We mould toys and press small metal parts, and we sell science kits to schools by the carton. Teachers ask for a solar fan-driven car that pupils build themselves, to show that moving air pushes.

1. Volume: 100,000 kits a year.
2. Built size, with the fan turning: within 130 mm long, 130 mm wide and 100 mm high, to stand in a school storage tray. Mass: 90 g at most.
3. It runs on sunlight alone, with no battery. In full sun it must start from rest and roll on a level, hard floor.
4. Pupils of ten and over build it in one lesson with a small screwdriver. No joint may need a push of more than 50 N. The teacher may do one step with a soldering iron.
5. Parts from our other kits must fit it. They use 2 mm shafts, and 2.3 mm tapping screws on a 5 mm square grid.
6. It must take this handling without lasting damage:
   - a hand leaning on the open part of the chassis at mid-width, 50 N
   - a knock from the side on the centre of a wheel, 20 N
   - a fingertip on the fan's hub, pushing along its shaft toward the car, 15 N
7. It must pass the toy standard EN 71-1. No sharp points or bare rod ends may be left where hands go.
8. It is used outdoors on dry days. Parts may reach 60 °C in the sun.
9. Cost: 2.50 euros for the packed kit, bought items included.
10. Our toolroom builds only moulds that open straight, without side slides. We have no labour for assembly, so the pieces are packed loose.

The designer's answer:

Positions are in mm. x runs across the car, y toward the rear from its middle, z up from the floor.

## How little push there is

A small panel gives a few tenths of a watt, so rolling drag decides the layout. At 77 g, with 15 g of that in the wheels and axles, the bearings carry 0.6 N. With oiled steel (friction 0.15) and an axle radius 1/15 of the wheel's, drag is 0.6 × 0.15 / 15 = 6 mN. About 4 mN of tyre loss makes 10 mN. Dry axles take about 16 mN.

The fan should give about 27 mN at 2,600 rpm, an estimate still to be tested. Ideal air power through a 78.5 mm disc is T^1.5 / √(2ρA) = 0.041 W, or 0.15 mN·m at that speed. Small blades may need two to three times as much, so 0.3 to 0.45 mN·m. The motor is rated at 0.53 mN·m working and 1.05 mN·m stalled. It drives the fan directly, as gears would add cost and friction.

## Where the fan, motor and panel go

| Choice | Taken | Alternative | Why the alternative loses |
|---|---|---|---|
| Fan position | Behind the deck, 78.5 mm across, axis at z = 50 | Above the deck | The 100 mm height limit leaves 74 mm of fan, with its axis at 63. A 15 N push then puts 585 N·mm on the mount, against 390 |
| Wheels | Fixed to a turning axle | Turning on a fixed axle | Something must hold each wheel from outside, so the rod's end stays bare or needs a cap |
| Axle supports | Separate steel angles | Legs moulded on the plate | Their cross holes need side slides |
| Motor mount | Ears with two screws | Adhesive pad | Saves the screws and a wider moulding, but the 15 N push can peel it off |

The wheelbase is 80 and the wheels are 30 across. The fan's axis is 20 mm above the tops of the rear wheels, so the blades pass the wheels by more than 10 mm. They clear the plate by about 3.4 mm and the floor by 10.7 mm.

The panel lies ahead of the motor. It slopes by 8°, so its rear edge stands 9.6 mm above the deck and leaves room beneath for spare lead. With the sun overhead the slope costs 1% of the light.

## A deck full of holes

The plate is 75 × 90 × 2.5 mm. It has 476 holes of 1.9 mm, on the 5 mm grid and on a second grid in the middles of its squares. Each hole is a pilot for a 2.3 mm screw.

The open deck runs from the panel's rear edge at y = 13 to the motor clip at y = 33.5. With 50 N at y = 12.5, the moment is 50 × 52.5 × 27.5 / 80 = 902 N·mm. Fifteen holes leave 46.5 mm of width, so the mean stress is 902 / (46.5 × 2.5² / 6) = 19 MPa. ABS yields at about 40 MPa. Hole edges may see twice the mean, or 38 MPa, and ABS yields lower at 60 °C. The deck also bends across its width: 25 N a side, 38.3 mm out at the bracket's leg, makes 958 N·mm, and near the rear brackets only part of its length carries that. This peak must be worked out, then press-tested hot. A thicker plate or fewer holes may be needed.

## Axles that roll freely and stay in

At the rear of the open deck, the hand puts 23 N on each rear bracket. The wheel's middle is 11.7 mm outboard of the bracket, so the 2 mm rod sees 23 × 11.7 / 0.785 = 340 MPa. Drawn C45 yields above 500 MPa.

The rod runs in 2.3 mm holes in 0.8 mm steel. A collar outside each bracket leaves 0.5 mm of play. A 20 N side knock bends the bracket's foot with 20 × 6.1 = 122 N·mm. The two screw holes leave 5.2 mm of its width, so the stress there is up to 122 / (5.2 × 0.8² / 6) = 220 MPa; S235 yields at 235 MPa. The collar should grip with about 30 N. If it slips, the wheel's hub reaches it after 2 mm and carries the load.

Wheels, collars and propeller have 2.1 mm bores with three crush ribs on 1.9 mm. Only the ribs take the interference, which keeps the push within a child's reach: an estimated 35 N for the wheel and propeller. The wheel's hub is blind and covers the rod's end.

## Holding the motor against fan and fingers

Thrust, bumps and fingers all push the motor forward, so it slides into its clip from behind. Two lugs stop it at the floor of its lead notch. They bear on about 1.6 mm² of can edge, or 9 MPa at 15 N. A barb on each horn closes behind the can.

The clip stands on the deck on two ears, each held by a screw in a slot. The slots are open to the front, as round holes would need side slides. Their closed ends bear on the screws when the motor is pushed forward.

The push acts 26 mm above the deck: 15 × 26 = 390 N·mm. The ears reach 7.5 mm ahead of the screws, so each screw holds 390 / 7.5 / 2 = 26 N. Its head bears about 2 mm from the foot's wall and bends some 8 mm of the ear's length: 26 × 2 / (8 × 1.5² / 6) = 17 MPa, against 40. In the plate, 1.9 mm of full thread shears over π × 2.3 × 1.9 = 14 mm², or 2 MPa. ABS shears at about 20, but the shallow thread needs a test.

A foam pad under the foot would see 15 × 24.2 = 363 N·mm on a bonded area of 20 × 10.8 mm. That gives 0.93 MPa at the rear edge, more than the 0.3 to 0.7 MPa that foam tapes usually hold.

## Shapes that straight-opening moulds allow

| Piece | Count | Material | Process | What it asks of the shape |
|---|---|---|---|---|
| Chassis plate | 1 | ABS | injection moulding | draft; a pin for each hole |
| Motor clip | 1 | ABS | injection moulding | pockets open to the back; screw slots open to the front; horn ribs that widen by 3° a side |
| Wheel | 4 | PP | injection moulding | parting at mid-tread; grooves that run outward |
| Propeller | 1 | PP | injection moulding | blades that don't overlap along the shaft |
| Collar | 4 | HDPE | injection moulding | taper both ways from the middle |
| Axle bracket | 4 | S235, plated | progressive die | one bend; the same piece at every corner |
| Axle | 2 | C45, plated | cut and chamfered wire | plain rod, 106 long |
| One tape, one riser | 2 | foam | die cutting | flat pads |

ABS is used where stiffness or spring must last at 60 °C. PP suits the wheels and propeller, being light and tough.

## Bought items and wiring

- Motor: 300 size, 24.4 × 12.3 mm, 3 V, 0.3 W, 2 mm shaft, starts at 0.5 V. The clip's stop depends on the lead notch being 3.5 mm deep, so that depth goes on the purchase drawing.
- Panel: 74 × 59 mm, six cells in series, 3 V and 160 mA. The motor takes about 95 mA.
- Ten screws, 2.3 × 4, with flat ends. The brackets' eight stand 0.7 mm above the deck and are blunt; the clip's two end level with the plate's underside.

Two 0.9 mm leads leave the notch between the lugs. They run down in front of the clip and under the panel's raised edge to two solder pads on its back. There is no switch; shading the panel stops the car.

## Building and mending it

1. Screw the brackets under the plate.
2. Slide in the axles, then push on the collars and wheels. Hold the rod's far end against each push, as 30 N through a bracket would bend it.
3. Stick the two pads to the deck.
4. Stand the motor on its cover's boss, which backs the shaft, and press on the propeller.
5. Push the motor into the clip, then screw the clip down through its slots, into the holes 5 mm from the plate's rear edge.
6. The teacher solders the leads. Stick the panel down.

Wheels pull off again, the first against the other and the second against the bare rod, held in pliers, so that no bracket takes the pull. The motor comes out when the clip's horns are spread, and the propeller is pulled off it in the hand, as that pull could draw the clip's slots off their screws. A lifted pad must be replaced.

## Check against the brief

| Need | Verdict |
|---|---|
| Volume | Not shown yet: the processes suit 100,000 kits a year, but cavities and cycle times must be worked out, for 400,000 wheels among others |
| Size | Met: 115 long and 110 wide, against 130 each, and 89 high with a blade upright, against 100 |
| Mass | Met: about 77 g, by estimate, against 90 |
| Rolls in full sun | To be tested: 27 mN estimated against 10 oiled, 16 dry. The margin is small, so weak sun may not move it |
| Pupil assembly | Push to be tested: 35 N estimated for wheels and propeller. The motor's push past the clip's barbs is still to be worked out against the 50 N limit. Lesson time to be tested |
| Other kits' parts | Met: 2 mm shafts, 5 mm grid, 1.9 mm pilots |
| 50 N on the deck | To be tested: the plate's hole edges, once its bending across the width is worked out, and the wheels. By the sums above, the axles hold |
| 20 N on a wheel | To be tested: the bracket is only just below yield at its screw holes, so thin sheet may stay bent and a thicker gauge may be needed. The collar must grip |
| 15 N on the hub | To be tested: the screws' hold in the 2.5 mm plate, at 26 N each. By the sums above, the screws and the clip's ears hold |
| EN 71-1 | To be tested. Rod ends are covered, but the fan has no guard; stalled, it pushes with 1.05 / 39 = 0.027 N at the tip. The blow of the turning blades is not yet known; if it fails, the fan must get a guard |
| 60 °C | To be tested: the loaded deck, tape, the clip's spring, and the grip of collars, wheels and propeller |
| Cost | Not costed: pieces, bought items and packing must be priced against 2.50 euros before release. Direct drive and one bracket for all corners serve it; the clip's screws add to it |
| Straight-opening moulds, loose packing | Met: the clip's screw slots are open to the front |

design.py (build123d, millimetres) builds the pieces and their assembly, and ends with product, the parts list, where each made piece names the folder of its shop programs. Its other words: bodies: what moves as one, the first standing still; joins: how the copies of a body hold; joints: a tree, each at 0 in the pose drawn; flexible: thin and springy; rolls: how it runs on the floor; cables: drawn only; order: each copy with the way it comes from, and how far; show: about six seconds of the product at work; along: threaded on before the wire is fixed; yearly: how many are made in a year; spec: the ratings, loads, sizes and flows of such a product; drives: what moves each axis.

FILE: design.py
"""Solar fan-driven car kit: a panel feeds one motor, whose propeller pushes a free-rolling chassis toward -y."""
from math import cos, radians, sin, tan

from build123d import *


LENGTH, WIDTH = 110, 110
DRAFT = 1
SHAFT_D = 2  # 2 mm model shaft system: both axles and the motor
LEAD_IN = 0.3
# Wheels, collars and propeller go on by hand: each bore clears its shaft, and three crush ribs in it take the interference
BORE_D, GRIP_D, GRIP_RIBS = 2.1, 1.9, 3
GRIP_W, GRIP_L = 0.3, 3  # ribs of wheel and propeller: about 35 N to press on or pull off
ROOT_R = 0.5  # inside corners of the mouldings

WHEEL_D, WHEEL_W = 30, 10
TREAD_BLOCKS, TREAD_ROW, TREAD_STEP, TREAD_CROWN = 72, 2.2, 0.35, 0.05
GROOVE_W, GROOVE_DEPTH = 0.45, 0.25
SHOULDER, SIDEWALL_DROP = 0.8, 0.6
SIPE_R, SIPE_L, SIPE_W, SIPE_DEPTH, SIPE_ANGLE = 13, 1.2, 0.4, 0.15, 35
FACE_D, FACE_GAP, FACE_RELIEF = 23.4, 0.5, 0.9
RIM_BORE, WEB_T = 26, 2
SPOKES, WINDOW_IN, WINDOW_OUT, WINDOW_ANGLE, WINDOW_CORNER = 6, 5.1, 9.9, 42, 0.8
CAP_D, CAP_GAP, STUD_D, STUD_R, CAP_RELIEF = 3.2, 0.45, 1, 3.8, 0.4
HUB_D, HUB_PROUD = 5, 0.8
RIB_T, RIB_H, RIB_R = 1, 5, 9
WHEEL_TURN = {"rear": 6, "front": 50}
WHEEL_X = (WIDTH - WHEEL_W) / 2
AXLE_Y, AXLE_Z = (LENGTH - WHEEL_D) / 2, WHEEL_D / 2
AXLE_L = WIDTH - 2 * WEB_T  # plain rod, which bottoms in both hubs

# Chassis plate: 5 mm model grid, with a second grid in the middles of the squares
PLATE_W, PLATE_L, PLATE_T, PLATE_CORNER, PLATE_EDGE = 75, 90, 2.5, 1.5, 0.4
GRID, COLUMNS, ROWS, GRID_HOLE_D = 5, 15, 18, 1.9
SLOT_W, SLOT_L, SLOT_X, SLOT_Y, SLOT_CORNER, SLOT_WEB = 5.5, 9.5, 29.75, 25, 0.7, 0.8

# Axle bracket
BRACKET_T, BRACKET_BEND, BRACKET_L, BRACKET_CORNER = 0.8, 0.7, 10, 1
FOOT_IN, FOOT_OUT, SCREW_HOLE_D = 2.5, 3.7, 2.4  # from the line of the screws
AXLE_DROP, BEARING_D, SPARE_DROP, SPARE_D = 6.5, 2.3, 3.5, 1.8
LEG_TIP_R, LEG_ANGLE = 2.4, 26
LEG_APEX = AXLE_DROP + LEG_TIP_R / sin(radians(LEG_ANGLE))
LEG_SHOULDER = LEG_APEX - BRACKET_L / 2 / tan(radians(LEG_ANGLE))
BRACKET_X = GRID * (COLUMNS - 1) / 2
PLATE_Z = AXLE_Z + AXLE_DROP
DECK_Z = PLATE_Z + PLATE_T

# Pan-head tapping screw PB 2.3 x 4: under a bracket, its flat end leaves full thread through the whole plate, and no point on the deck.
# Through an ear of the motor clip, it has 1.9 of full thread in the plate
SCREW_D, SCREW_L, SCREW_PITCH, SCREW_LEAD, SCREW_TIP_D = 2.3, 4, 0.8, 0.6, 1.6
HEAD_D, HEAD_H, HEAD_EDGE, HEAD_TOP_D = 4.2, 1.6, 0.9, 2.9
RECESS_L, RECESS_W, RECESS_DEPTH = 2.4, 0.6, 1.1

# Collar: a stop that holds the axle by its own grip, with bare rod between it and the wheel
COLLAR_D, COLLAR_L, SIDE_FLOAT = 4.8, 3, 0.5
COLLAR_GRIP_W = 0.5  # its ribs are wider, in the softer plastic: about 30 N to slide it
COLLAR_X = BRACKET_X + FOOT_OUT + SIDE_FLOAT + COLLAR_L / 2

# Double-sided foam tape. The pads are drawn as cut; stuck down, they follow the sloping faces on them
TAPE_T, TAPE_CORNER, TAPE_SET = 2, 0.5, 0.2
PANEL_TAPE_L, PANEL_TAPE_W = 50, 5
RISER_L, RISER_W, RISER_T = 20, 8, 6  # thick pad that sets the panel's slope
PANEL_TAPE_Y = (PANEL_TAPE_W - PLATE_L) / 2

# Motor: 300-size solar motor, 2 mm shaft; sizes along it are from the can's face at the shaft end
CAN_D, CAN_L, CAN_T, CAN_EDGE = 24.4, 12.3, 0.5, 0.8
NOSE_D, NOSE_H, SHAFT_OUT = 6, 1.5, 10.5
FACE_HOLES, FACE_HOLE_D, FACE_HOLE_R = 6, 1.6, 8.5
COVER_D, BOSS_H, BOSS_EDGE, VENT_D, VENT_R = 23.8, 1.4, 0.7, 0.9, 1.2
TABS, TAB_W, TAB_REACH, TAB_T = 4, 1.8, 0.6, 0.25
NOTCH_W, COVER_FLAT = 6.4, 11.1  # the leads leave through a notch in the can, past a flat on the cover
NOTCH_L = 3.5
SEAM_Z, SEAM_W, SEAM_DEPTH = -9.3, 0.2, 0.05  # line round the can, where its mouth is sized for the cover
KEY_R, KEY_W, KEY_L, KEY_CORNER, KEY_SUNK = 7.6, 3.5, 7, 1.4, 0.1
DIMPLE_R, DIMPLE_D, DIMPLE_DEPTH, DIMPLE_ANGLE = 6, 1.2, 0.15, -68
PORT_R, PORT_L, PORT_W, PORT_ANGLE = 4.3, 2.6, 1.2, -13
PEEP_R, PEEP_D, PEEP_ANGLE = 6.5, 1.7, 63
STAKE_R, STAKE_ANGLE, STAKE_D, STAKE_HEAD_D, STAKE_HEAD_H, STAKE_DIMPLE = 8.1, 40, 1.3, 2.3, 0.2, 0.7
BUSH_L, BUSH_BORE = 1.4, 2.04
MAGNET_BORE, MAGNET_L = 18.6, 5.6
POLES, ROTOR_D, ROTOR_L, ROTOR_Z, ROTOR_HUB_D = 3, 18, 3.2, -4.6, 4.4
ARM_W, SHOE_T, SHOE_GAP = 2.4, 1.2, 2.4
COIL_IN, COIL_OUT, COIL_T = 3, 7, 1.7
COMMUTATOR_D, SEGMENT_T, SEGMENT_L, SEGMENT_GAP = 3.6, 0.3, 2.4, 0.4
FLANGE_D, FLANGE_T = 6, 0.7
WASHER_D, WASHER_T, END_FLOAT = 3.8, 0.3, 0.1
BASE_T, BASE_BORE, POST_W, POST_L, POST_H, POST_Y = 0.8, 6, 7, 2, 2, 7
BRUSH_T, BRUSH_W, BRUSH_TIP, TERMINAL_T, TERMINAL_L = 0.1, 1.2, 1.5, 0.5, 1.6
BRUSH_PRESS = 0.2  # the commutator spreads each brush by this much, and it presses back with 30 mN
MOTOR_TURN = 40  # the leads leave low on the right
CAN_BORE, BUSH_D = CAN_D - 2 * CAN_T, NOSE_D - 2 * CAN_T
COVER_Z = CAN_T - CAN_L  # inner face of the cover
COMMUTATOR_Z = COVER_Z + END_FLOAT + WASHER_T
BRUSH_Z = COVER_Z + BASE_T + BRUSH_W / 2
BRUSH_X = (COMMUTATOR_D + BRUSH_T) / 2 - BRUSH_PRESS
TERMINAL_Y = POST_Y + POST_L / 2 + TERMINAL_L

# Motor clip: the motor slides in from behind, its leads folded forward. Sizes along it are from its back
CLIP_W, CLIP_DEPTH, CLIP_AXIS, CLIP_HORN, CLIP_CORNER, CLIP_EDGE = 27.8, 11.3, 26, 9.1, 0.8, 0.5
CLIP_WALL, CLIP_DRAFT, POCKET_CORNER = 1.5, 0.8, 0.8
PILLAR_W, PILLAR_T = 9, 1  # the pillar between the foot's two pockets is cored out as well
CRADLE_D, RAMP_L = 24.9, 1.1  # at the back: the drafted cradle clears the can all round
RAIL_W, RAIL_ANGLE = 1.2, 40  # two rails without draft, at the can's own size, carry it
JAW_D, JAW_ANGLE, JAW_W = 23.7, 34, 1.6  # a rib in each horn, its face without draft: the can spreads it by 0.35, and it presses back with 6 N
SHUT_OFF_DRAFT = 3  # toward the front the ribs widen and the horns' tips fall, as the mould's halves shut on each other along them
BARB_D, BARB_L = 22.9, 1.3  # each of these ribs begins with a barb, which closes behind the can
# Two lugs, flush with the front, stand in the can's notch. They key the motor, and the notch's floor bears on them against
# the fan's thrust, a bump or a push on the spinner; the leads pass between them
LUG_R, LUG_SPAN, LUG_GAP, LUG_Z = COVER_FLAT + 0.2, NOTCH_W - 0.4, 2.2, BARB_L + CAN_L - NOTCH_L
# An ear each side of the foot takes a screw into the deck's second grid. The slots' closed ends bear on the screws against a push on the spinner
EAR_SPAN, EAR_L, EAR_SCREW_X, EAR_SCREW_Y = 41, 12.3, 3.5 * GRID, 8 * GRID
EAR_ROOT = 1.3  # a square bar, set on its corner in the foot's wall, fills the corner above each ear
CLIP_Y = 44.8  # its back
MOTOR_Y, MOTOR_Z = CLIP_Y - BARB_L, DECK_Z + CLIP_AXIS

# Propeller: sizes along it are from the hub's open rim
BLADES, BLADE_TURN = 4, 35
SPINNER_D, SPINNER_L, SPINNER_DOME, SPINNER_WAIST = 20, 7, 3.8, 3.5
SPINNER_WALL, SOCKET_D, SOCKET_DEPTH, SOCKET_CORE_D = 1.2, 4, 6, 1.4
STAY_T, STAY_Z = 1, 4  # a rib in the hub under each blade
PROPELLER_Y = 49
SOCKET_FLOOR = MOTOR_Y + SHAFT_OUT - PROPELLER_Y
BLADE_OUTLINE = [(7, -5.5), (14.5, -8.7), (21.5, -14.5), (28, -18.3), (35, -12), (39.2, -0.5), (37, 10.5), (30, 15), (22, 14.3), (14, 10.7), (7, 5.3)]
BLADE_STATIONS = [(5, 3.2, 18, 1.2), (42, 1.7, 17, 0.8)]  # radius, height of the middle, pitch angle, thickness
BLADE_CAMBER_R, BLADE_ARC = 50, 26  # radius of a section, and its reach each way in degrees

# Solar panel: six cells in series on a black board, under one dome of clear epoxy, 3 V 160 mA
PANEL_W, PANEL_L, PANEL_SLOPE = 74, 59, 8
PANEL_FRONT = 3  # from its front edge to the middle of its tape
RISER_Y = PANEL_TAPE_Y + (RISER_T - TAPE_T) / tan(radians(PANEL_SLOPE))
BACKING_T, RESIN_T, RESIN_EDGE, RESIN_ROUND = 1.6, 1.2, 0.2, 2.6  # 0.75 of epoxy lies over the cells, 0.57 over the ribbons
CELLS, CELL_PITCH, CELL_W, CELL_L, CELL_T = 6, 11.5, 10.5, 52, 0.3
FINGERS, FINGER_PITCH, FINGER_W, FINGER_T = 8, 1.25, 0.2, 0.03
RIBBON_W, RIBBON_T, RIBBON_TAIL = 2, 0.15, 1.8
END_RIBBON_L, END_RIBBON_X = 4.5, 34.25
PAD_D, PAD_T, PAD_X, PAD_PITCH = 4, 1, -30, 14  # solder pads on the back
LEAD_D = 0.9

ON_FLOOR = (Align.CENTER, Align.CENTER, Align.MIN)
HANGING = (Align.CENTER, Align.CENTER, Align.MAX)


def slope(length, angle=DRAFT):
    return length * tan(radians(angle))


def grid_holes():
    """Both grids of the plate, less the holes that would break into a window."""
    spots = [*GridLocations(GRID, GRID, COLUMNS, ROWS), *GridLocations(GRID, GRID, COLUMNS - 1, ROWS - 1)]
    keep = GRID_HOLE_D / 2 + SLOT_WEB
    return [s for s in spots if abs(abs(s.position.X) - SLOT_X) > SLOT_W / 2 + keep or abs(abs(s.position.Y) - SLOT_Y) > SLOT_L / 2 + keep]


def bore_flutes(rib_w):
    """The flutes between the crush ribs of a bore."""
    with BuildSketch() as flutes:
        Circle(BORE_D / 2)
        with PolarLocations(0, GRIP_RIBS):
            Rectangle(BORE_D, rib_w, align=(Align.MIN, Align.CENTER), mode=Mode.SUBTRACT)
    return flutes.sketch


def bore_profile(floor, mouth):
    """Half section of a blind bore through a rib, from its floor: the rib, its ramp, the plain length that guides the shaft, the lead-in."""
    return [(GRIP_D / 2, floor), (GRIP_D / 2, floor - GRIP_L), (BORE_D / 2, floor - GRIP_L - LEAD_IN), (BORE_D / 2, mouth + LEAD_IN), (BORE_D / 2 + LEAD_IN, mouth)]


def make_chassis_plate():
    holes = grid_holes()
    with BuildPart() as plate:
        with BuildSketch():
            RectangleRounded(PLATE_W, PLATE_L, PLATE_CORNER)
        extrude(amount=PLATE_T, taper=DRAFT)
        fillet(plate.edges().group_by(Axis.Z)[-1], PLATE_EDGE)
        with BuildSketch():
            with GridLocations(2 * SLOT_X, 2 * SLOT_Y, 2, 2):
                RectangleRounded(SLOT_W, SLOT_L, SLOT_CORNER)
        extrude(amount=PLATE_T, taper=DRAFT, mode=Mode.SUBTRACT)
        with Locations(*holes):
            Cylinder(GRID_HOLE_D / 2, PLATE_T, align=ON_FLOOR, mode=Mode.SUBTRACT)
    return plate.part


def make_axle_bracket():
    """The foot lies under z = 0 with its screws on the y axis; the leg hangs on the +x side."""
    half, inside = BRACKET_L / 2, FOOT_OUT - BRACKET_T
    with BuildPart() as bracket:
        with BuildSketch(Plane.XZ) as angle:
            Polygon((-FOOT_IN, 0), (-FOOT_IN, -BRACKET_T), (inside, -BRACKET_T), (inside, -LEG_APEX), (FOOT_OUT, -LEG_APEX), (FOOT_OUT, 0), align=None)
            fillet(angle.vertices().sort_by_distance((inside, -BRACKET_T))[0], BRACKET_BEND)
            fillet(angle.vertices().sort_by_distance((FOOT_OUT, 0))[0], BRACKET_BEND + BRACKET_T)
        extrude(amount=half, both=True)
        with BuildSketch(Plane.YZ) as leg:
            Polygon((-half, 0), (-half, -LEG_SHOULDER), (0, -LEG_APEX), (half, -LEG_SHOULDER), (half, 0), align=None)
            fillet(leg.vertices().sort_by(Axis.Y)[0], LEG_TIP_R)
            for drop, d in ((AXLE_DROP, BEARING_D), (SPARE_DROP, SPARE_D)):
                with Locations((0, -drop)):
                    Circle(d / 2, mode=Mode.SUBTRACT)
        extrude(amount=FOOT_OUT, both=True, mode=Mode.INTERSECT)
        fillet(bracket.edges().filter_by(Axis.Z).group_by(Axis.X)[0], BRACKET_CORNER)
        with GridLocations(0, GRID, 1, 2):
            Hole(SCREW_HOLE_D / 2, BRACKET_T)
    return bracket.part


def make_screw():
    with BuildPart() as screw:
        with BuildSketch(Plane.XZ):
            Polygon((0, -SCREW_L), (SCREW_TIP_D / 2, -SCREW_L), (SCREW_D / 2, SCREW_LEAD - SCREW_L), (SCREW_D / 2, 0), (HEAD_D / 2, 0),
                    (HEAD_D / 2, HEAD_EDGE), (HEAD_TOP_D / 2, HEAD_H), (0, HEAD_H), align=None)
        revolve(axis=Axis.Z)
        with BuildSketch(Plane.XY.offset(HEAD_H)):
            Rectangle(RECESS_L, RECESS_W)
            Rectangle(RECESS_W, RECESS_L)
        extrude(amount=-RECESS_DEPTH, mode=Mode.SUBTRACT)
    return screw.part


def make_axle():
    with BuildPart() as axle:
        Cylinder(SHAFT_D / 2, AXLE_L)
        chamfer(axle.edges().filter_by(GeomType.CIRCLE), LEAD_IN)
    return axle.part


def make_collar():
    flutes = bore_flutes(COLLAR_GRIP_W)
    with BuildPart() as collar:
        with BuildSketch(Plane.XZ) as half:
            Polygon((GRIP_D / 2, -COLLAR_L / 2), (COLLAR_D / 2 - slope(COLLAR_L / 2), -COLLAR_L / 2), (COLLAR_D / 2, 0),
                    (COLLAR_D / 2 - slope(COLLAR_L / 2), COLLAR_L / 2), (GRIP_D / 2, COLLAR_L / 2), align=None)
            fillet(half.vertices().group_by(Axis.X)[1], LEAD_IN)
            chamfer(half.vertices().group_by(Axis.X)[0], LEAD_IN)
        revolve(axis=Axis.Z)
        extrude(flutes, amount=COLLAR_L / 2, both=True, mode=Mode.SUBTRACT)
    return collar.part


def make_wheel():
    """The spoked face looks along +z; z = 0 is the middle of the tread."""
    r, top = WHEEL_D / 2, WHEEL_W / 2
    web, hub_end, side, low = top - WEB_T, -top - HUB_PROUD, top - SIDEWALL_DROP, r - TREAD_STEP
    flutes = bore_flutes(GRIP_W)
    with BuildPart() as wheel:
        with BuildSketch(Plane.XZ) as half:
            Polygon((0, web), *bore_profile(web, hub_end), (HUB_D / 2, hub_end), (HUB_D / 2 + slope(web - hub_end), web),
                    (RIM_BORE / 2, web), (RIM_BORE / 2 + slope(web + top), -top),
                    (low - 2 * TREAD_CROWN, -top), (low, -TREAD_ROW), (r - TREAD_CROWN, -TREAD_ROW), (r, 0),
                    (r - TREAD_CROWN, TREAD_ROW), (low, TREAD_ROW), (low - 2 * TREAD_CROWN, side),
                    (FACE_D / 2 + FACE_GAP, side), (FACE_D / 2 + FACE_GAP, top - FACE_RELIEF), (FACE_D / 2, top - FACE_RELIEF), (FACE_D / 2, top),
                    (0, top), align=None)
            for z in (-top, side):
                fillet(half.vertices().sort_by_distance((low, z))[0], SHOULDER)
            for d in (HUB_D, RIM_BORE):
                fillet(half.vertices().sort_by_distance((d / 2, web))[0], ROOT_R)
        revolve(axis=Axis.Z)
        extrude(Pos(0, 0, web) * flutes, amount=-GRIP_L - LEAD_IN, mode=Mode.SUBTRACT)
        # Ribs behind the spokes
        with BuildPart(mode=Mode.PRIVATE) as rib:
            with BuildSketch(Plane.XZ):
                Polygon((BORE_D, web), (BORE_D, web - RIB_H), (RIB_R, web), align=None)
            extrude(amount=RIB_T, both=True)
            with BuildSketch(Plane.XY.offset(web)):
                Rectangle(WHEEL_D, RIB_T)
            extrude(amount=-RIB_H, taper=DRAFT, mode=Mode.INTERSECT)
        with PolarLocations(0, SPOKES, 180 / SPOKES):
            add(rib.part)
        # Windows between the spokes
        with BuildSketch(mode=Mode.PRIVATE) as window:
            Circle(WINDOW_OUT)
            Circle(WINDOW_IN, mode=Mode.SUBTRACT)
            Polygon((0, 0), (r, -slope(r, WINDOW_ANGLE / 2)), (r, slope(r, WINDOW_ANGLE / 2)), align=None, mode=Mode.INTERSECT)
            fillet(window.vertices(), WINDOW_CORNER)
        with BuildSketch(Plane.XY.offset(top)):
            with PolarLocations(0, SPOKES):
                add(window.sketch)
        extrude(amount=-WEB_T, mode=Mode.SUBTRACT)
        # Hub cap in relief, and sunk studs round it
        with BuildSketch(Plane.XY.offset(top)):
            Circle(CAP_D / 2 + CAP_GAP)
            Circle(CAP_D / 2, mode=Mode.SUBTRACT)
            with PolarLocations(STUD_R, SPOKES):
                Circle(STUD_D / 2)
        extrude(amount=-CAP_RELIEF, mode=Mode.SUBTRACT)
        # Slanted sipes on the sidewall
        with BuildSketch(Plane.XY.offset(side)):
            with PolarLocations(SIPE_R, TREAD_BLOCKS):
                Rectangle(SIPE_L, SIPE_W, rotation=SIPE_ANGLE)
        extrude(amount=-SIPE_DEPTH, mode=Mode.SUBTRACT)
        # Four staggered rows of tread; each groove runs out toward its own side
        grooves = []
        for start, way, crest, stagger in ((TREAD_ROW, 1, low, 1), (0, 1, r, 0), (0, -1, r, 1), (-TREAD_ROW, -1, low, 0)):
            with BuildPart(mode=Mode.PRIVATE) as groove:
                for run in (0, top):
                    with BuildSketch(Plane.XY.offset(start + way * run)):
                        Rectangle(2 * (GROOVE_DEPTH + slope(run)), GROOVE_W + 2 * slope(run))
                loft()
            grooves += [place * groove.part for place in PolarLocations(crest, TREAD_BLOCKS, stagger * 180 / TREAD_BLOCKS)]
        add(grooves, mode=Mode.SUBTRACT)
    return wheel.part


def horn_tips():
    """The plane in which both horns end."""
    return Plane((0, CLIP_HORN, 0), z_dir=(0, 1, slope(1, SHUT_OFF_DRAFT)))


def jaw_flanks(angle):
    """A horn's rib as seen from the cradle's axis."""
    with BuildSketch(Plane.YZ.rotated((0, 0, angle))) as flanks:
        Trapezoid(JAW_W + 2 * slope(CLIP_DEPTH, SHUT_OFF_DRAFT), CLIP_DEPTH, 90 - SHUT_OFF_DRAFT, rotation=180, align=(Align.CENTER, Align.MAX))
    return flanks.sketch


def make_motor_clip():
    """z is the cradle's axis, from the clip's back toward its front; the foot is at -y."""
    half, back, front, in_wall = CLIP_W / 2, CRADLE_D / 2, CRADLE_D / 2 - slope(CLIP_DEPTH, CLIP_DRAFT), (CRADLE_D + CLIP_WALL) / 2
    with BuildPart() as clip:
        with BuildSketch() as outline:
            with BuildLine():
                Polyline((-half, 0), (-half, -CLIP_AXIS), (half, -CLIP_AXIS), (half, 0))
                ThreePointArc((half, 0), (0, half), (-half, 0))
            make_face()
            fillet(outline.vertices().group_by(Axis.Y)[0], CLIP_CORNER)
        extrude(amount=CLIP_DEPTH, taper=CLIP_DRAFT)
        split(bisect_by=horn_tips(), keep=Keep.BOTTOM)
        fillet(clip.faces().sort_by(Axis.Y)[-1].edges().sort_by(Axis.Z)[1:-1], CLIP_CORNER)
        fillet(clip.edges().group_by(Axis.Z)[-1], CLIP_EDGE)
        # Cradle, and the rails in it
        Cone(back, front, CLIP_DEPTH, align=ON_FLOOR, mode=Mode.SUBTRACT)
        for side in (-1, 1):
            with BuildSketch(Plane.XZ.rotated((0, 0, side * RAIL_ANGLE - 90))):
                Polygon((back, 0), (in_wall, 0), (in_wall, CLIP_DEPTH), (CAN_D / 2, CLIP_DEPTH), (CAN_D / 2, RAMP_L), align=None)
            extrude(amount=RAIL_W / 2, both=True)
        # Rib and barb of each horn
        for angle in (JAW_ANGLE, 180 - JAW_ANGLE):
            with BuildPart():
                with BuildSketch(Plane.XZ):
                    Polygon((back, 0), (in_wall, 0), (front, CLIP_DEPTH), (JAW_D / 2, CLIP_DEPTH - RAMP_L),
                            (JAW_D / 2, BARB_L), (BARB_D / 2, BARB_L), (BARB_D / 2, RAMP_L), align=None)
                revolve(axis=Axis.Z)
                extrude(jaw_flanks(angle), amount=half, mode=Mode.INTERSECT)
        # Stop lugs, one each side of the leads
        with BuildSketch(Plane.YZ.rotated((0, 0, MOTOR_TURN - 90)).offset(LUG_R)) as lugs:
            with Locations((0, LUG_Z)):
                Rectangle(LUG_SPAN, CLIP_DEPTH - LUG_Z, align=(Align.CENTER, Align.MIN))
                chamfer(lugs.vertices().group_by(Axis.Y)[0], LEAD_IN)
                Rectangle(LUG_GAP, CLIP_DEPTH, mode=Mode.SUBTRACT)
        extrude(amount=CLIP_WALL)
        # The foot is cored to an even wall
        with BuildSketch() as pockets:
            Rectangle(CLIP_W - 2 * CLIP_WALL, CLIP_AXIS - CLIP_WALL, align=(Align.CENTER, Align.MAX))
            Circle(front + CLIP_WALL, mode=Mode.SUBTRACT)
            with GridLocations(PILLAR_W - PILLAR_T, 0, 2, 1):
                Rectangle(PILLAR_T, CLIP_AXIS, align=(Align.CENTER, Align.MAX), mode=Mode.SUBTRACT)
            fillet(pockets.vertices(), POCKET_CORNER)
        extrude(amount=CLIP_DEPTH - CLIP_WALL, taper=CLIP_DRAFT, mode=Mode.SUBTRACT)
        fillet(clip.edges(Select.LAST).group_by(Axis.Z)[-1], ROOT_R)
        # Ears without draft, to lie flat on the deck and under the screws' heads; their slots run out to the front
        with BuildSketch(Plane.XZ.offset(CLIP_AXIS - CLIP_WALL / 2)):
            Rectangle(EAR_SPAN, EAR_L, align=(Align.CENTER, Align.MIN))
            Rectangle(CLIP_W - 2 * CLIP_WALL, EAR_L, align=(Align.CENTER, Align.MIN), mode=Mode.SUBTRACT)
            with Locations((-EAR_SCREW_X, CLIP_Y - EAR_SCREW_Y), (EAR_SCREW_X, CLIP_Y - EAR_SCREW_Y)):
                Circle(SCREW_HOLE_D / 2, mode=Mode.SUBTRACT)
                Rectangle(SCREW_HOLE_D, EAR_L, align=(Align.CENTER, Align.MIN), mode=Mode.SUBTRACT)
        extrude(amount=CLIP_WALL / 2, both=True)
        with BuildSketch():
            with Locations((ROOT_R - half, CLIP_WALL - CLIP_AXIS), (half - ROOT_R, CLIP_WALL - CLIP_AXIS)):
                Rectangle(EAR_ROOT, EAR_ROOT, rotation=45)
        extrude(amount=EAR_L)
    return clip.part


def camber_line(height, pitch):
    """Leading edge, middle and trailing edge of a blade section: (across, along the axis)."""
    across, along = -BLADE_CAMBER_R * sin(radians(pitch)), height + BLADE_CAMBER_R * cos(radians(pitch))
    return [(across + BLADE_CAMBER_R * sin(radians(a)), along - BLADE_CAMBER_R * cos(radians(a))) for a in (pitch - BLADE_ARC, pitch, pitch + BLADE_ARC)]


def spinner_profile(wall):
    """Half section of the hub, or of the room in it. The outside has its draft both ways from the waist."""
    r = SPINNER_D / 2 - wall
    rim, shoulder = (r if wall else r - slope(SPINNER_WAIST), 0), (r - slope(SPINNER_L - (0 if wall else SPINNER_WAIST)), SPINNER_L)
    with BuildSketch(Plane.XZ) as half:
        with BuildLine():
            Polyline((0, SPINNER_L + SPINNER_DOME - wall), (0, 0), rim, *([] if wall else [(r, SPINNER_WAIST)]), shoulder)
            EllipticalCenterArc((0, SPINNER_L), shoulder[0], SPINNER_DOME - wall)
        make_face()
    return half.sketch


def make_propeller():
    """The dome points along +z, the way the air is blown; it turns clockwise about +z."""
    with BuildPart() as blade:
        for radius, height, pitch, thickness in BLADE_STATIONS:
            with BuildSketch(Plane.YZ.offset(radius)):
                with BuildLine():
                    front = ThreePointArc(*camber_line(height - thickness / 2, pitch))
                    back = ThreePointArc(*camber_line(height + thickness / 2, pitch))
                    Line(front @ 0, back @ 0)
                    Line(front @ 1, back @ 1)
                make_face()
        loft(ruled=True)
        with BuildSketch():
            with BuildLine():
                Spline(*BLADE_OUTLINE)
                Line(BLADE_OUTLINE[-1], BLADE_OUTLINE[0])
            make_face()
        extrude(amount=SPINNER_D, both=True, mode=Mode.INTERSECT)
    hub, room, flutes, mouth = spinner_profile(0), spinner_profile(SPINNER_WALL), bore_flutes(GRIP_W), SOCKET_FLOOR - SOCKET_DEPTH
    root = SPINNER_L + SPINNER_DOME - SPINNER_WALL / 2
    roof = root - SPINNER_WALL
    with BuildPart() as hollow:
        revolve(room, Axis.Z)
        with BuildSketch(Plane.XY.offset(STAY_Z)):
            with PolarLocations(SOCKET_CORE_D, BLADES):
                Rectangle(SPINNER_D / 2, STAY_T, align=(Align.MIN, Align.CENTER))
        extrude(amount=SPINNER_L, taper=-DRAFT / 2, mode=Mode.SUBTRACT)
    with BuildPart() as propeller:
        revolve(hub, Axis.Z)
        with PolarLocations(0, BLADES):
            add(blade.part)
        add(hollow.part, mode=Mode.SUBTRACT)
        # Socket for the motor's shaft, which bottoms on its step
        with BuildSketch(Plane.XZ):
            Polygon((SOCKET_D / 2, mouth), (SOCKET_D / 2 + slope(root - mouth), root), (0, root), (0, roof),
                    (SOCKET_CORE_D / 2 - slope(roof - SOCKET_FLOOR), roof), (SOCKET_CORE_D / 2, SOCKET_FLOOR), *bore_profile(SOCKET_FLOOR, mouth), align=None)
        revolve(axis=Axis.Z)
        extrude(Pos(0, 0, SOCKET_FLOOR) * flutes, amount=-GRIP_L - LEAD_IN, mode=Mode.SUBTRACT)
    return propeller.part


def foam_pad(length, width, thickness):
    with BuildPart() as pad:
        with BuildSketch():
            RectangleRounded(length, width, TAPE_CORNER)
        extrude(amount=thickness)
    return pad.part


def make_panel_tape():
    return foam_pad(PANEL_TAPE_L, PANEL_TAPE_W, TAPE_T)


def make_panel_riser():
    return foam_pad(RISER_L, RISER_W, RISER_T)


# The bought motor, part by part. z is its shaft, and the leads leave at +y.
def stake_places():
    return [place for angle in (STAKE_ANGLE, -STAKE_ANGLE) for place in PolarLocations(STAKE_R, 2, angle)]


def cover_openings():
    with BuildSketch() as openings:
        with PolarLocations(PORT_R, 2, PORT_ANGLE):
            SlotOverall(PORT_L, PORT_W, rotation=90)
        with PolarLocations(PEEP_R, 2, PEEP_ANGLE):
            Circle(PEEP_D / 2)
    return openings.sketch


def make_motor_can():
    with BuildPart() as can:
        with BuildSketch(Plane.XZ) as half:
            Polygon((COVER_D / 2, -CAN_L), (CAN_D / 2, -CAN_L), (CAN_D / 2, 0), (NOSE_D / 2, 0), (NOSE_D / 2, NOSE_H), (BUSH_D / 2, NOSE_H),
                    (BUSH_D / 2, -CAN_T), (CAN_BORE / 2, -CAN_T), (CAN_BORE / 2, COVER_Z), (COVER_D / 2, COVER_Z), align=None)
            fillet(half.vertices().sort_by_distance((CAN_D / 2, 0))[0], CAN_EDGE)
            with Locations((CAN_D / 2, SEAM_Z)):
                Rectangle(2 * SEAM_DEPTH, SEAM_W, mode=Mode.SUBTRACT)
        revolve(axis=Axis.Z)
        with PolarLocations(FACE_HOLE_R, FACE_HOLES):
            Hole(FACE_HOLE_D / 2, CAN_T)
        with Locations((0, CAN_D / 2, -CAN_L)):
            Box(NOTCH_W, NOTCH_W, NOTCH_L, align=ON_FLOOR, mode=Mode.SUBTRACT)
        # Tabs of the rim, bent into the cover
        with BuildSketch(Plane.XY.offset(-CAN_L)):
            with PolarLocations(COVER_D / 2, TABS, 180 / TABS):
                Rectangle(2 * TAB_REACH, TAB_W)
            Circle(CAN_D / 2, mode=Mode.INTERSECT)
        extrude(amount=TAB_T)
    return can.part


def make_motor_cover():
    openings, stakes = cover_openings(), stake_places()
    with BuildPart() as cover:
        with BuildSketch(Plane.XZ) as half:
            Polygon((0, -CAN_L - BOSS_H), (NOSE_D / 2, -CAN_L - BOSS_H), (NOSE_D / 2, -CAN_L), (COVER_D / 2, -CAN_L), (COVER_D / 2, COVER_Z),
                    (BUSH_D / 2, COVER_Z), (BUSH_D / 2, COVER_Z - BOSS_H), (0, COVER_Z - BOSS_H), align=None)
            fillet(half.vertices().sort_by_distance((NOSE_D / 2, -CAN_L - BOSS_H))[0], BOSS_EDGE)
        revolve(axis=Axis.Z)
        with BuildSketch(Plane.XY.offset(COVER_Z)):
            add(openings)
            with PolarLocations(KEY_R, 2):
                RectangleRounded(KEY_W, KEY_L, KEY_CORNER)
            with Locations(*stakes):
                Circle(STAKE_D / 2)
            with Locations((0, -VENT_R)):
                Circle(VENT_D / 2)
            with Locations((0, COVER_FLAT)):
                Rectangle(NOTCH_W, NOTCH_W, align=(Align.CENTER, Align.MIN))
        extrude(amount=-BOSS_H - CAN_T, mode=Mode.SUBTRACT)
        with Locations((0, 0, -CAN_L)), PolarLocations(DIMPLE_R, 1, DIMPLE_ANGLE):
            Cone(DIMPLE_D / 2, 0, DIMPLE_DEPTH, align=ON_FLOOR, mode=Mode.SUBTRACT)
        with BuildSketch(Plane.XY.offset(-CAN_L)):
            with PolarLocations(COVER_D / 2, TABS, 180 / TABS):
                Rectangle(2 * TAB_REACH, TAB_W)
        extrude(amount=TAB_T, mode=Mode.SUBTRACT)
    return cover.part


def make_brush_base():
    openings, stakes = cover_openings(), stake_places()
    with BuildPart() as base:
        with BuildSketch(Plane.XY.offset(COVER_Z)):
            Circle(CAN_BORE / 2)
            Circle(BASE_BORE / 2, mode=Mode.SUBTRACT)
            add(openings, mode=Mode.SUBTRACT)
            with Locations(*stakes):
                Circle(STAKE_D / 2, mode=Mode.SUBTRACT)
            with Locations((0, TERMINAL_Y)):
                Rectangle(NOTCH_W, NOTCH_W, align=(Align.CENTER, Align.MIN), mode=Mode.SUBTRACT)
        extrude(amount=BASE_T)
        # Keys that fill the cover's windows
        with BuildSketch(Plane.XY.offset(COVER_Z)):
            with PolarLocations(KEY_R, 2):
                RectangleRounded(KEY_W, KEY_L, KEY_CORNER)
        extrude(amount=KEY_SUNK - CAN_T)
        # Slit post that holds the brushes
        with BuildSketch(Plane.XY.offset(COVER_Z + BASE_T)):
            with Locations((0, POST_Y)):
                Rectangle(POST_W, POST_L)
                with GridLocations(2 * BRUSH_X, 0, 2, 1):
                    Rectangle(BRUSH_T, POST_L, mode=Mode.SUBTRACT)
        extrude(amount=POST_H)
    return base.part


def make_cover_rivet():
    with BuildPart() as rivet:
        Cylinder(STAKE_D / 2, CAN_T + BASE_T, align=ON_FLOOR)
        Cylinder(STAKE_HEAD_D / 2, STAKE_HEAD_H, align=HANGING)
        Cylinder(STAKE_DIMPLE / 2, STAKE_HEAD_H, align=HANGING, mode=Mode.SUBTRACT)
        with Locations((0, 0, CAN_T + BASE_T)):
            Cylinder(STAKE_HEAD_D / 2, STAKE_HEAD_H, align=ON_FLOOR)
    return rivet.part


def make_brush():
    with BuildPart() as brush:
        with BuildSketch():
            with Locations((0, TERMINAL_Y)):
                Rectangle(BRUSH_T, TERMINAL_Y + BRUSH_TIP, align=(Align.CENTER, Align.MAX))
                Rectangle(TERMINAL_T, TERMINAL_L, align=(Align.CENTER, Align.MAX))
        extrude(amount=BRUSH_W / 2, both=True)
    return brush.part


def ring(outside, bore, length):
    with BuildPart() as body:
        with BuildSketch():
            Circle(outside / 2)
            Circle(bore / 2, mode=Mode.SUBTRACT)
        extrude(amount=length)
    return body.part


def make_motor_magnet():
    return ring(CAN_BORE, MAGNET_BORE, MAGNET_L)


def make_motor_bush():
    return ring(BUSH_D, BUSH_BORE, BUSH_L)


def make_thrust_washer():
    return ring(WASHER_D, SHAFT_D, WASHER_T)


def make_motor_shaft():
    with BuildPart() as shaft:
        with BuildSketch(Plane.XY.offset(COVER_Z - BUSH_L + END_FLOAT)):
            Circle(SHAFT_D / 2)
        extrude(amount=SHAFT_OUT - COVER_Z + BUSH_L - END_FLOAT)
        chamfer(shaft.edges().filter_by(GeomType.CIRCLE), LEAD_IN / 2)
    return shaft.part


def make_rotor_stack():
    with BuildPart() as stack:
        with BuildSketch():
            Circle(ROTOR_D / 2)
            Circle(ROTOR_D / 2 - SHOE_T, mode=Mode.SUBTRACT)
            with PolarLocations(ROTOR_D / 2, POLES, 180 / POLES):
                Rectangle(4 * SHOE_T, SHOE_GAP, mode=Mode.SUBTRACT)
            with PolarLocations(0, POLES):
                Rectangle((ROTOR_D - SHOE_T) / 2, ARM_W, align=(Align.MIN, Align.CENTER))
            Circle(ROTOR_HUB_D / 2)
            Circle(SHAFT_D / 2, mode=Mode.SUBTRACT)
        extrude(amount=ROTOR_L / 2, both=True)
    return stack.part


def make_rotor_coil():
    with BuildPart() as coil:
        with BuildSketch(Plane.YZ.offset(COIL_IN)):
            RectangleRounded(ARM_W + 2 * COIL_T, ROTOR_L + 2 * COIL_T, COIL_T)
            Rectangle(ARM_W, ROTOR_L, mode=Mode.SUBTRACT)
        extrude(amount=COIL_OUT - COIL_IN)
    return coil.part


def make_commutator_core():
    with BuildPart() as core:
        Cylinder(COMMUTATOR_D / 2 - SEGMENT_T, ROTOR_Z - ROTOR_L / 2 - COMMUTATOR_Z, align=ON_FLOOR)
        with Locations((0, 0, SEGMENT_L)):
            Cylinder(FLANGE_D / 2, FLANGE_T, align=ON_FLOOR)
        Hole(SHAFT_D / 2)
    return core.part


def make_commutator_segment():
    with BuildPart() as segment:
        with BuildSketch() as segments:
            Circle(COMMUTATOR_D / 2)
            Circle(COMMUTATOR_D / 2 - SEGMENT_T, mode=Mode.SUBTRACT)
            with PolarLocations(COMMUTATOR_D / 2, POLES, 180 / POLES):
                Rectangle(4 * SEGMENT_T, SEGMENT_GAP, mode=Mode.SUBTRACT)
        extrude(segments.faces().sort_by(Axis.X)[-1], amount=SEGMENT_L)
    return segment.part


# The bought panel, layer by layer. z = 0 is its back.
def cell_places():
    return [Pos(0, 0, BACKING_T + RIBBON_T) * Rot(0, 0, 180) * place for place in GridLocations(CELL_PITCH, 0, CELLS, 1)]


def make_panel_backing():
    with BuildPart() as backing:
        Box(PANEL_W, PANEL_L, BACKING_T, align=ON_FLOOR)
    return backing.part


def make_solar_cell():
    with BuildPart() as cell:
        Box(CELL_W, CELL_L, CELL_T, align=ON_FLOOR)
    return cell.part


def make_cell_grid():
    """The silver fingers that gather a cell's current, and their bus bar."""
    with BuildPart() as grid:
        with BuildSketch(Plane.XY.offset(CELL_T)):
            Rectangle(CELL_W, RIBBON_W / 2)
            with GridLocations(FINGER_PITCH, 0, FINGERS, 1):
                Rectangle(FINGER_W, CELL_L)
        extrude(amount=FINGER_T)
    return grid.part


def make_cell_ribbon():
    """Runs over one cell, down through the gap and under the next."""
    edge, low, gap = CELL_W / 2, CELL_T + FINGER_T, (CELL_PITCH + RIBBON_T) / 2
    with BuildPart() as ribbon:
        with BuildSketch(Plane.XZ):
            Polygon((-edge, low), (gap - RIBBON_T, low), (gap - RIBBON_T, -RIBBON_T), (edge + RIBBON_TAIL, -RIBBON_T), (edge + RIBBON_TAIL, 0),
                    (gap, 0), (gap, low + RIBBON_T), (-edge, low + RIBBON_T), align=None)
        extrude(amount=RIBBON_W / 2, both=True)
    return ribbon.part


def make_end_ribbon():
    """Leads from under the last cell to the board."""
    with BuildPart() as ribbon:
        Box(END_RIBBON_L, RIBBON_W, RIBBON_T, align=ON_FLOOR)
    return ribbon.part


def make_panel_resin():
    layers, places, end = [make_solar_cell(), make_cell_grid(), make_cell_ribbon()], cell_places(), make_end_ribbon()
    top, edge = BACKING_T + RESIN_T, BACKING_T + RESIN_EDGE
    with BuildPart() as resin:
        for plane, half, mode in ((Plane.XZ, PANEL_W / 2, Mode.ADD), (Plane.YZ, PANEL_L / 2, Mode.INTERSECT)):
            with BuildSketch(plane):
                with BuildLine():
                    Polyline((half - RESIN_ROUND, top), (0, top), (0, BACKING_T), (half, BACKING_T), (half, edge))
                    TangentArc((half - RESIN_ROUND, top), (half, edge), tangent=(1, 0))
                make_face()
                mirror(about=Plane.YZ)
            extrude(amount=PANEL_W, both=True, mode=mode)
        for layer in layers:
            with Locations(*places):
                add(layer, mode=Mode.SUBTRACT)
        with Locations((END_RIBBON_X, 0, BACKING_T)):
            add(end, mode=Mode.SUBTRACT)
    return resin.part


def make_solder_pad():
    with BuildPart() as pad:
        Cylinder(PAD_D / 2, PAD_T, align=HANGING)
        fillet(pad.edges().sort_by(Axis.Z)[0], PAD_T / 2)
    return pad.part

# Places
ALONG_Y = Plane((0, 0, 0), x_dir=(1, 0, 0), z_dir=(0, 1, 0)).location
motor = Pos(0, MOTOR_Y, MOTOR_Z) * ALONG_Y * Rot(0, 0, -MOTOR_TURN)
fan = Pos(0, PROPELLER_Y, MOTOR_Z) * ALONG_Y * Rot(0, 0, BLADE_TURN - 90)
panel = Pos(0, PANEL_TAPE_Y, DECK_Z + TAPE_T - TAPE_SET) * Rot(PANEL_SLOPE, 0, 0) * Pos(0, PANEL_L / 2 - PANEL_FRONT, 0)
axles = [Pos(0, y, AXLE_Z) * Rot(WHEEL_TURN[end], 0, 0) for end, y in (("rear", AXLE_Y), ("front", -AXLE_Y))]
axle_ends = [axle * Rot(0, 90 * side, 0) * Rot(0, 0, 90) for axle in axles for side in (-1, 1)]
corners = [Pos(side * BRACKET_X, y, PLATE_Z) * Rot(0, 0, 90 - 90 * side) for y in (AXLE_Y, -AXLE_Y) for side in (-1, 1)]
screws = [corner * Pos(0, side * GRID / 2, -BRACKET_T) * Rot(180, 0, 0) for corner in corners for side in (-1, 1)]
screws += [Pos(side * EAR_SCREW_X, EAR_SCREW_Y, DECK_Z + CLIP_WALL) for side in (-1, 1)]  # the motor clip's two
poles = [Rot(0, 0, k * 360 / POLES) for k in range(POLES)]
pads = [panel * Pos(PAD_X, side * PAD_PITCH / 2, 0) for side in (1, -1)]

if __name__ == "__main__":
    bracket, screw, axle, collar, wheel = make_axle_bracket(), make_screw(), make_axle(), make_collar(), make_wheel()
    bush, washer, brush, rivet, coil, segment = make_motor_bush(), make_thrust_washer(), make_brush(), make_cover_rivet(), make_rotor_coil(), make_commutator_segment()
    cell, grid, ribbon, pad = make_solar_cell(), make_cell_grid(), make_cell_ribbon(), make_solder_pad()
    assembly = Compound(children=[
        Pos(0, 0, PLATE_Z) * make_chassis_plate(),  # Chassis plate-1
        *[corner * bracket for corner in corners],  # Axle bracket
        *[place * screw for place in screws],  # Screw
        *[place * Rot(0, 90, 0) * axle for place in axles],  # Axle
        *[end * Pos(0, 0, COLLAR_X) * collar for end in axle_ends],  # Collar
        *[end * Pos(0, 0, WHEEL_X) * wheel for end in axle_ends],  # Wheel
        Pos(0, CLIP_Y, MOTOR_Z) * Rot(90, 0, 0) * make_motor_clip(),  # Motor clip-1
        fan * make_propeller(),  # Propeller-1
        motor * make_motor_can(),  # Motor can-1
        motor * make_motor_cover(),  # Motor cover-1
        motor * Pos(0, 0, ROTOR_Z - MAGNET_L / 2) * make_motor_magnet(),  # Motor magnet-1
        *[motor * Pos(0, 0, z) * bush for z in (NOSE_H - BUSH_L, COVER_Z - BUSH_L)],  # Motor bush
        motor * make_brush_base(),  # Brush base-1
        *[motor * place * Pos(0, 0, -CAN_L) * rivet for place in stake_places()],  # Cover rivet
        *[motor * Pos(side * BRUSH_X, 0, BRUSH_Z) * brush for side in (1, -1)],  # Brush
        motor * make_motor_shaft(),  # Motor shaft-1
        motor * Pos(0, 0, ROTOR_Z) * make_rotor_stack(),  # Rotor stack-1
        *[motor * Pos(0, 0, ROTOR_Z) * pole * coil for pole in poles],  # Rotor coil
        motor * Pos(0, 0, COMMUTATOR_Z) * make_commutator_core(),  # Commutator core-1
        *[motor * Pos(0, 0, COMMUTATOR_Z) * pole * Rot(0, 0, 30) * segment for pole in poles],  # Commutator segment
        *[motor * Pos(0, 0, z) * washer for z in (NOSE_H - BUSH_L - END_FLOAT - WASHER_T, COVER_Z + END_FLOAT)],  # Thrust washer
        Pos(0, PANEL_TAPE_Y, DECK_Z) * make_panel_tape(),  # Panel tape-1
        Pos(0, RISER_Y, DECK_Z) * make_panel_riser(),  # Panel riser-1
        panel * make_panel_backing(),  # Panel backing-1
        *[panel * place * cell for place in cell_places()],  # Solar cell
        *[panel * place * grid for place in cell_places()],  # Cell grid
        *[panel * place * ribbon for place in cell_places()],  # Cell ribbon
        panel * Pos(END_RIBBON_X, 0, BACKING_T) * make_end_ribbon(),  # End ribbon-1
        panel * make_panel_resin(),  # Panel resin-1
        *[place * pad for place in pads],  # Solder pad
    ])


def copies(name, first, last=None):
    return [f"{name}-{k}" for k in range(first, (last or first) + 1)]


def lead(brush_side, way, pad):
    """From a brush's terminal, out through the notch in the can, along the points and ways given, to a pad of the panel."""
    def on(place, point, heading):
        start = (place * Pos(*point)).position
        return ["chassis", list(start), list((place * Pos(*point) * Pos(*heading)).position - start)]
    return [on(motor, (brush_side * BRUSH_X, TERMINAL_Y, BRUSH_Z - BRUSH_W / 4), (-brush_side * 0.4, 1, -0.1)),
            *[["chassis", list(point), list(heading)] for point, heading in way],
            on(pad, (PAD_D / 2, 0, -PAD_T / 2), (-1, 0, 0.1))]


# The leads hang in front of the clip, and their spare length lies under the panel: (point, heading)
RED_WAY = [((11.5, 30, 36.3), (0.6, -0.6, -0.6)), ((16.5, 22, 30.3), (0.3, -0.8, -0.5)), ((14, 11, 27), (-0.8, -0.6, 0)),
           ((0, 8, 28.5), (-1, 0, -0.1)), ((-11, 4, 26), (-0.7, -0.7, 0)), ((-19, -6, 28), (-0.7, -0.7, 0.2))]
BLACK_WAY = [((12, 31.6, 36.3), (0.3, -0.3, -1)), ((11.5, 28.3, 29), (-0.3, -0.6, -0.7)), ((5, 17, 25.2), (-0.6, -0.8, -0.1)),
             ((-3, 5, 24.7), (-0.6, -0.8, 0)), ((-14, -10, 25), (-0.4, -0.9, 0)), ((-20, -21, 26.5), (-0.8, -0.6, 0.2))]

MOTOR = "solar DC motor 300, 24.4 x 12.3, 3 V 0.3 W, starts at 0.5 V"
PANEL = "epoxy solar panel 74 x 59, 3 V 160 mA"
STATOR = ["Motor can-1", "Motor cover-1", "Motor magnet-1", "Brush base-1", *copies("Motor bush", 1, 2), *copies("Cover rivet", 1, 4), *copies("Brush", 1, 2)]
ROTOR = ["Motor shaft-1", "Rotor stack-1", "Commutator core-1", *copies("Rotor coil", 1, POLES), *copies("Commutator segment", 1, POLES), *copies("Thrust washer", 1, 2)]
PANEL_PARTS = ["Panel backing-1", "Panel resin-1", "End ribbon-1", *copies("Solder pad", 1, 2), *[c for name in ("Solar cell", "Cell grid", "Cell ribbon") for c in copies(name, 1, CELLS)]]

product = {
    "name": "Solar fan-driven car kit",
    "yearly": 100000,
    "pieces": {
        "Chassis plate": {"folder": "chassis_plate", "material": "ABS", "finish": "#0fb4ea plastic"},
        "Axle bracket": {"folder": "axle_bracket", "material": "mild steel S235", "finish": "zinc steel"},
        "Axle": {"folder": "axle", "material": "steel C45", "finish": "nickel"},
        "Collar": {"folder": "collar", "material": "HDPE", "finish": "#ee8410 plastic"},
        "Wheel": {"folder": "wheel", "material": "PP", "finish": "#1e201e plastic"},
        "Motor clip": {"folder": "motor_clip", "material": "ABS", "finish": "#f1f3f0 plastic", "flexible": True},  # its horns, 1.45 thick, spring; only their two ribs are drawn into the can
        "Propeller": {"folder": "propeller", "material": "PP", "finish": "#0cc8ee plastic"},
        "Panel tape": {"folder": "panel_tape", "material": "foam", "finish": "#f4f2e8 foam"},
        "Panel riser": {"folder": "panel_riser", "material": "foam", "finish": "#f4f2e8 foam"},
        "Screw": {"bought": f"pan-head tapping screw PB {SCREW_D} x {SCREW_L}, flat end", "material": "steel", "finish": "zinc steel", "grams": 0.25,
                  "threads": [{"male": True, "d": SCREW_D, "pitch": -SCREW_PITCH, "from": [0, 0, 0], "to": [0, 0, -SCREW_L]}]},
        "Motor can": {"bought": MOTOR, "material": "steel", "finish": "nickel", "grams": 5.3},
        "Motor cover": {"bought": MOTOR, "material": "steel", "finish": "#8b9c9a paint", "grams": 1.7},
        "Motor magnet": {"bought": MOTOR, "material": "ferrite", "finish": "#2a2a2c plastic", "grams": 3.7},  # bonded ferrite
        "Motor bush": {"bought": MOTOR, "material": "sintered bronze", "finish": "bronze", "grams": 0.15},
        "Brush base": {"bought": MOTOR, "material": "PA6", "finish": "#666b5c plastic", "grams": 0.5},
        "Cover rivet": {"bought": MOTOR, "material": "PA6", "finish": "#c9d2bc plastic", "grams": 0.01},
        "Brush": {"bought": MOTOR, "material": "phosphor bronze", "finish": "bronze", "grams": 0.02, "flexible": True},  # a spring leaf, drawn into the commutator
        "Motor shaft": {"bought": MOTOR, "material": "hardened shaft steel", "finish": "steel", "grams": 0.6},
        "Rotor stack": {"bought": MOTOR, "material": "electrical steel", "finish": "steel", "grams": 2.6},
        "Rotor coil": {"bought": MOTOR, "material": "copper", "finish": "copper", "grams": 0.9},
        "Commutator core": {"bought": MOTOR, "material": "PA6", "finish": "#9cc9a0 plastic", "grams": 0.05},
        "Commutator segment": {"bought": MOTOR, "material": "copper", "finish": "copper", "grams": 0.02},
        "Thrust washer": {"bought": MOTOR, "material": "acetal (POM)", "finish": "#e8e4d8 plastic", "grams": 0.01},
        "Panel backing": {"bought": PANEL, "material": "FR4", "finish": "#141614 plastic", "grams": 12.9},
        "Solar cell": {"bought": PANEL, "material": "silicon", "finish": "#1c3048 plastic", "grams": 0.4},  # the colour is its anti-reflection layer
        "Cell grid": {"bought": PANEL, "material": "silver", "finish": "#5d7080 paint", "grams": 0.01},  # silver paste fired onto the cell
        "Cell ribbon": {"bought": PANEL, "material": "copper", "finish": "tin", "grams": 0.03},
        "End ribbon": {"bought": PANEL, "material": "copper", "finish": "tin", "grams": 0.01},
        "Panel resin": {"bought": PANEL, "material": "epoxy", "finish": "clear", "grams": 4.6},
        "Solder pad": {"bought": PANEL, "material": "tin", "finish": "tin", "grams": 0.08},
    },
    "bodies": {
        "chassis": ["Chassis plate-1"],
        "propeller": ["Propeller-1", *ROTOR],
        "rear axle": ["Axle-1", *copies("Collar", 1, 2), *copies("Wheel", 1, 2)],
        "front axle": ["Axle-2", *copies("Collar", 3, 4), *copies("Wheel", 3, 4)],
    },
    "joins": [
        *[[f"{name}-{k + 1}", f"Axle-{k // 2 + 1}", "press"] for name in ("Collar", "Wheel") for k in range(4)],
        ["Propeller-1", "Motor shaft-1", "press"],
        ["Motor can-1", "Motor clip-1", "clamp"],  # by the spring of the two horns
        ["Motor can-1", "Motor clip-1", "snap"],  # between the lugs and the horns' barbs
        # The glue is the tape's own adhesive
        ["Panel tape-1", "Chassis plate-1", "glue"], ["Panel backing-1", "Panel tape-1", "glue"],
        ["Panel riser-1", "Chassis plate-1", "glue"], ["Panel backing-1", "Panel riser-1", "glue"],
        # Inside the bought units: the panel is potted in its epoxy, and the brush base is staked to the motor's cover
        *[[part, "Panel resin-1", "glue"] for part in ("Panel backing-1", "End ribbon-1", *copies("Solar cell", 1, CELLS), *copies("Cell ribbon", 1, CELLS))],
        *[[f"Cell grid-{k + 1}", f"Cell ribbon-{k + 1}", "solder"] for k in range(CELLS)],
        *[[rivet, "Motor cover-1", "stake"] for rivet in copies("Cover rivet", 1, 4)],
    ],
    "joints": [
        {"name": "propeller", "type": "hinge", "on": "chassis", "moves": "propeller", "at": [0, MOTOR_Y, MOTOR_Z], "axis": [0, -1, 0]},
        {"name": "rear axle", "type": "hinge", "on": "chassis", "moves": "rear axle", "at": [0, AXLE_Y, AXLE_Z], "axis": [1, 0, 0]},
        {"name": "front axle", "type": "hinge", "on": "chassis", "moves": "front axle", "at": [0, -AXLE_Y, AXLE_Z], "axis": [1, 0, 0]},
    ],
    # Direct drive: 0.53 mN m working, 1.05 stalled. In full sun the fan holds the motor at about 2,600 rpm and pushes
    # with about 27 mN; the car takes 10 mN to roll on oiled axles, and 16 on dry ones.
    "drives": [{"joint": "propeller", "by": ["Motor can-1", "Motor shaft-1"], "rated": 0.00053, "peak": 0.00105, "speed": 2600 * 6, "brake": False}],
    "rolls": {"along": [0, -1, 0], "wheels": [["rear axle", "Wheel-1"], ["front axle", "Wheel-3"]]},
    # One rail: the panel, 3 V and 160 mA in full sun, which also limits the stall current.
    # One load: the motor, about 95 mA under the fan, fed straight by its own two leads (red plus, black minus), soldered to the panel's pads.
    # The kit has no driver, switch, brake or sensor: shading the panel stops it.
    "cables": [
        {"d": LEAD_D, "finish": "#c4122c plastic", "through": lead(-1, RED_WAY, pads[0])},
        {"d": LEAD_D, "finish": "black plastic", "through": lead(1, BLACK_WAY, pads[1])},
    ],
    "order": [
        {"put": ["Chassis plate-1"]},
        {"put": copies("Axle bracket", 1, 4), "from": [0, 0, -1], "travel": 15},
        {"put": copies("Screw", 1, 8), "from": [0, 0, -1], "travel": 15},
        {"put": copies("Axle", 1, 2), "from": [1, 0, 0], "travel": WIDTH},
        *[{"put": [f"{name}-{k}", f"{name}-{k + 2}"], "from": [side, 0, 0], "travel": 20} for name in ("Collar", "Wheel") for k, side in ((1, -1), (2, 1))],
        {"put": ["Panel tape-1", "Panel riser-1"], "from": [0, 0, 1], "travel": 10},
        {"group": "fan", "steps": [
            {"put": STATOR + ROTOR},
            {"put": ["Propeller-1"], "from": [0, 1, 0], "travel": 15},  # the motor stands on its cover's boss, which backs the shaft
            {"put": ["Motor clip-1"], "from": [0, -1, 0], "travel": 20},  # over the cover's end, until its lugs meet the can
        ]},
        {"put": ["@fan"], "from": [0, 0, 1], "travel": 30},
        {"put": copies("Screw", 9, 10), "from": [0, 0, 1], "travel": 15},
        {"put": PANEL_PARTS, "from": [0, 0, 1], "travel": 50},  # the leads are soldered to its pads first
    ],
    "show": [
        {"move": {"propeller": 720}, "seconds": 1.5},
        {"move": {"propeller": 1800, "roll": 40}, "seconds": 1.5, "steady": True},
        {"move": {"propeller": 4320, "roll": 220}, "seconds": 3, "steady": True},
    ],
    "spec": {"size": [WIDTH, 115, 86], "grams": 77, "volts": 3, "watts": 0.3,
             "loads": [{"on": "Chassis plate-1", "newtons": 50, "way": [0, 0, -1], "at": [0, 18, DECK_Z]},  # a child leans on it
                       {"on": "Wheel-1", "newtons": 20, "way": [1, 0, 0], "at": [-WIDTH / 2, AXLE_Y, AXLE_Z]},  # a knock from the side
                       {"on": "Propeller-1", "newtons": 15, "way": [0, -1, 0], "at": [0, PROPELLER_Y + SPINNER_L + SPINNER_DOME, MOTOR_Z]}]},  # a fingertip on the spinner
}
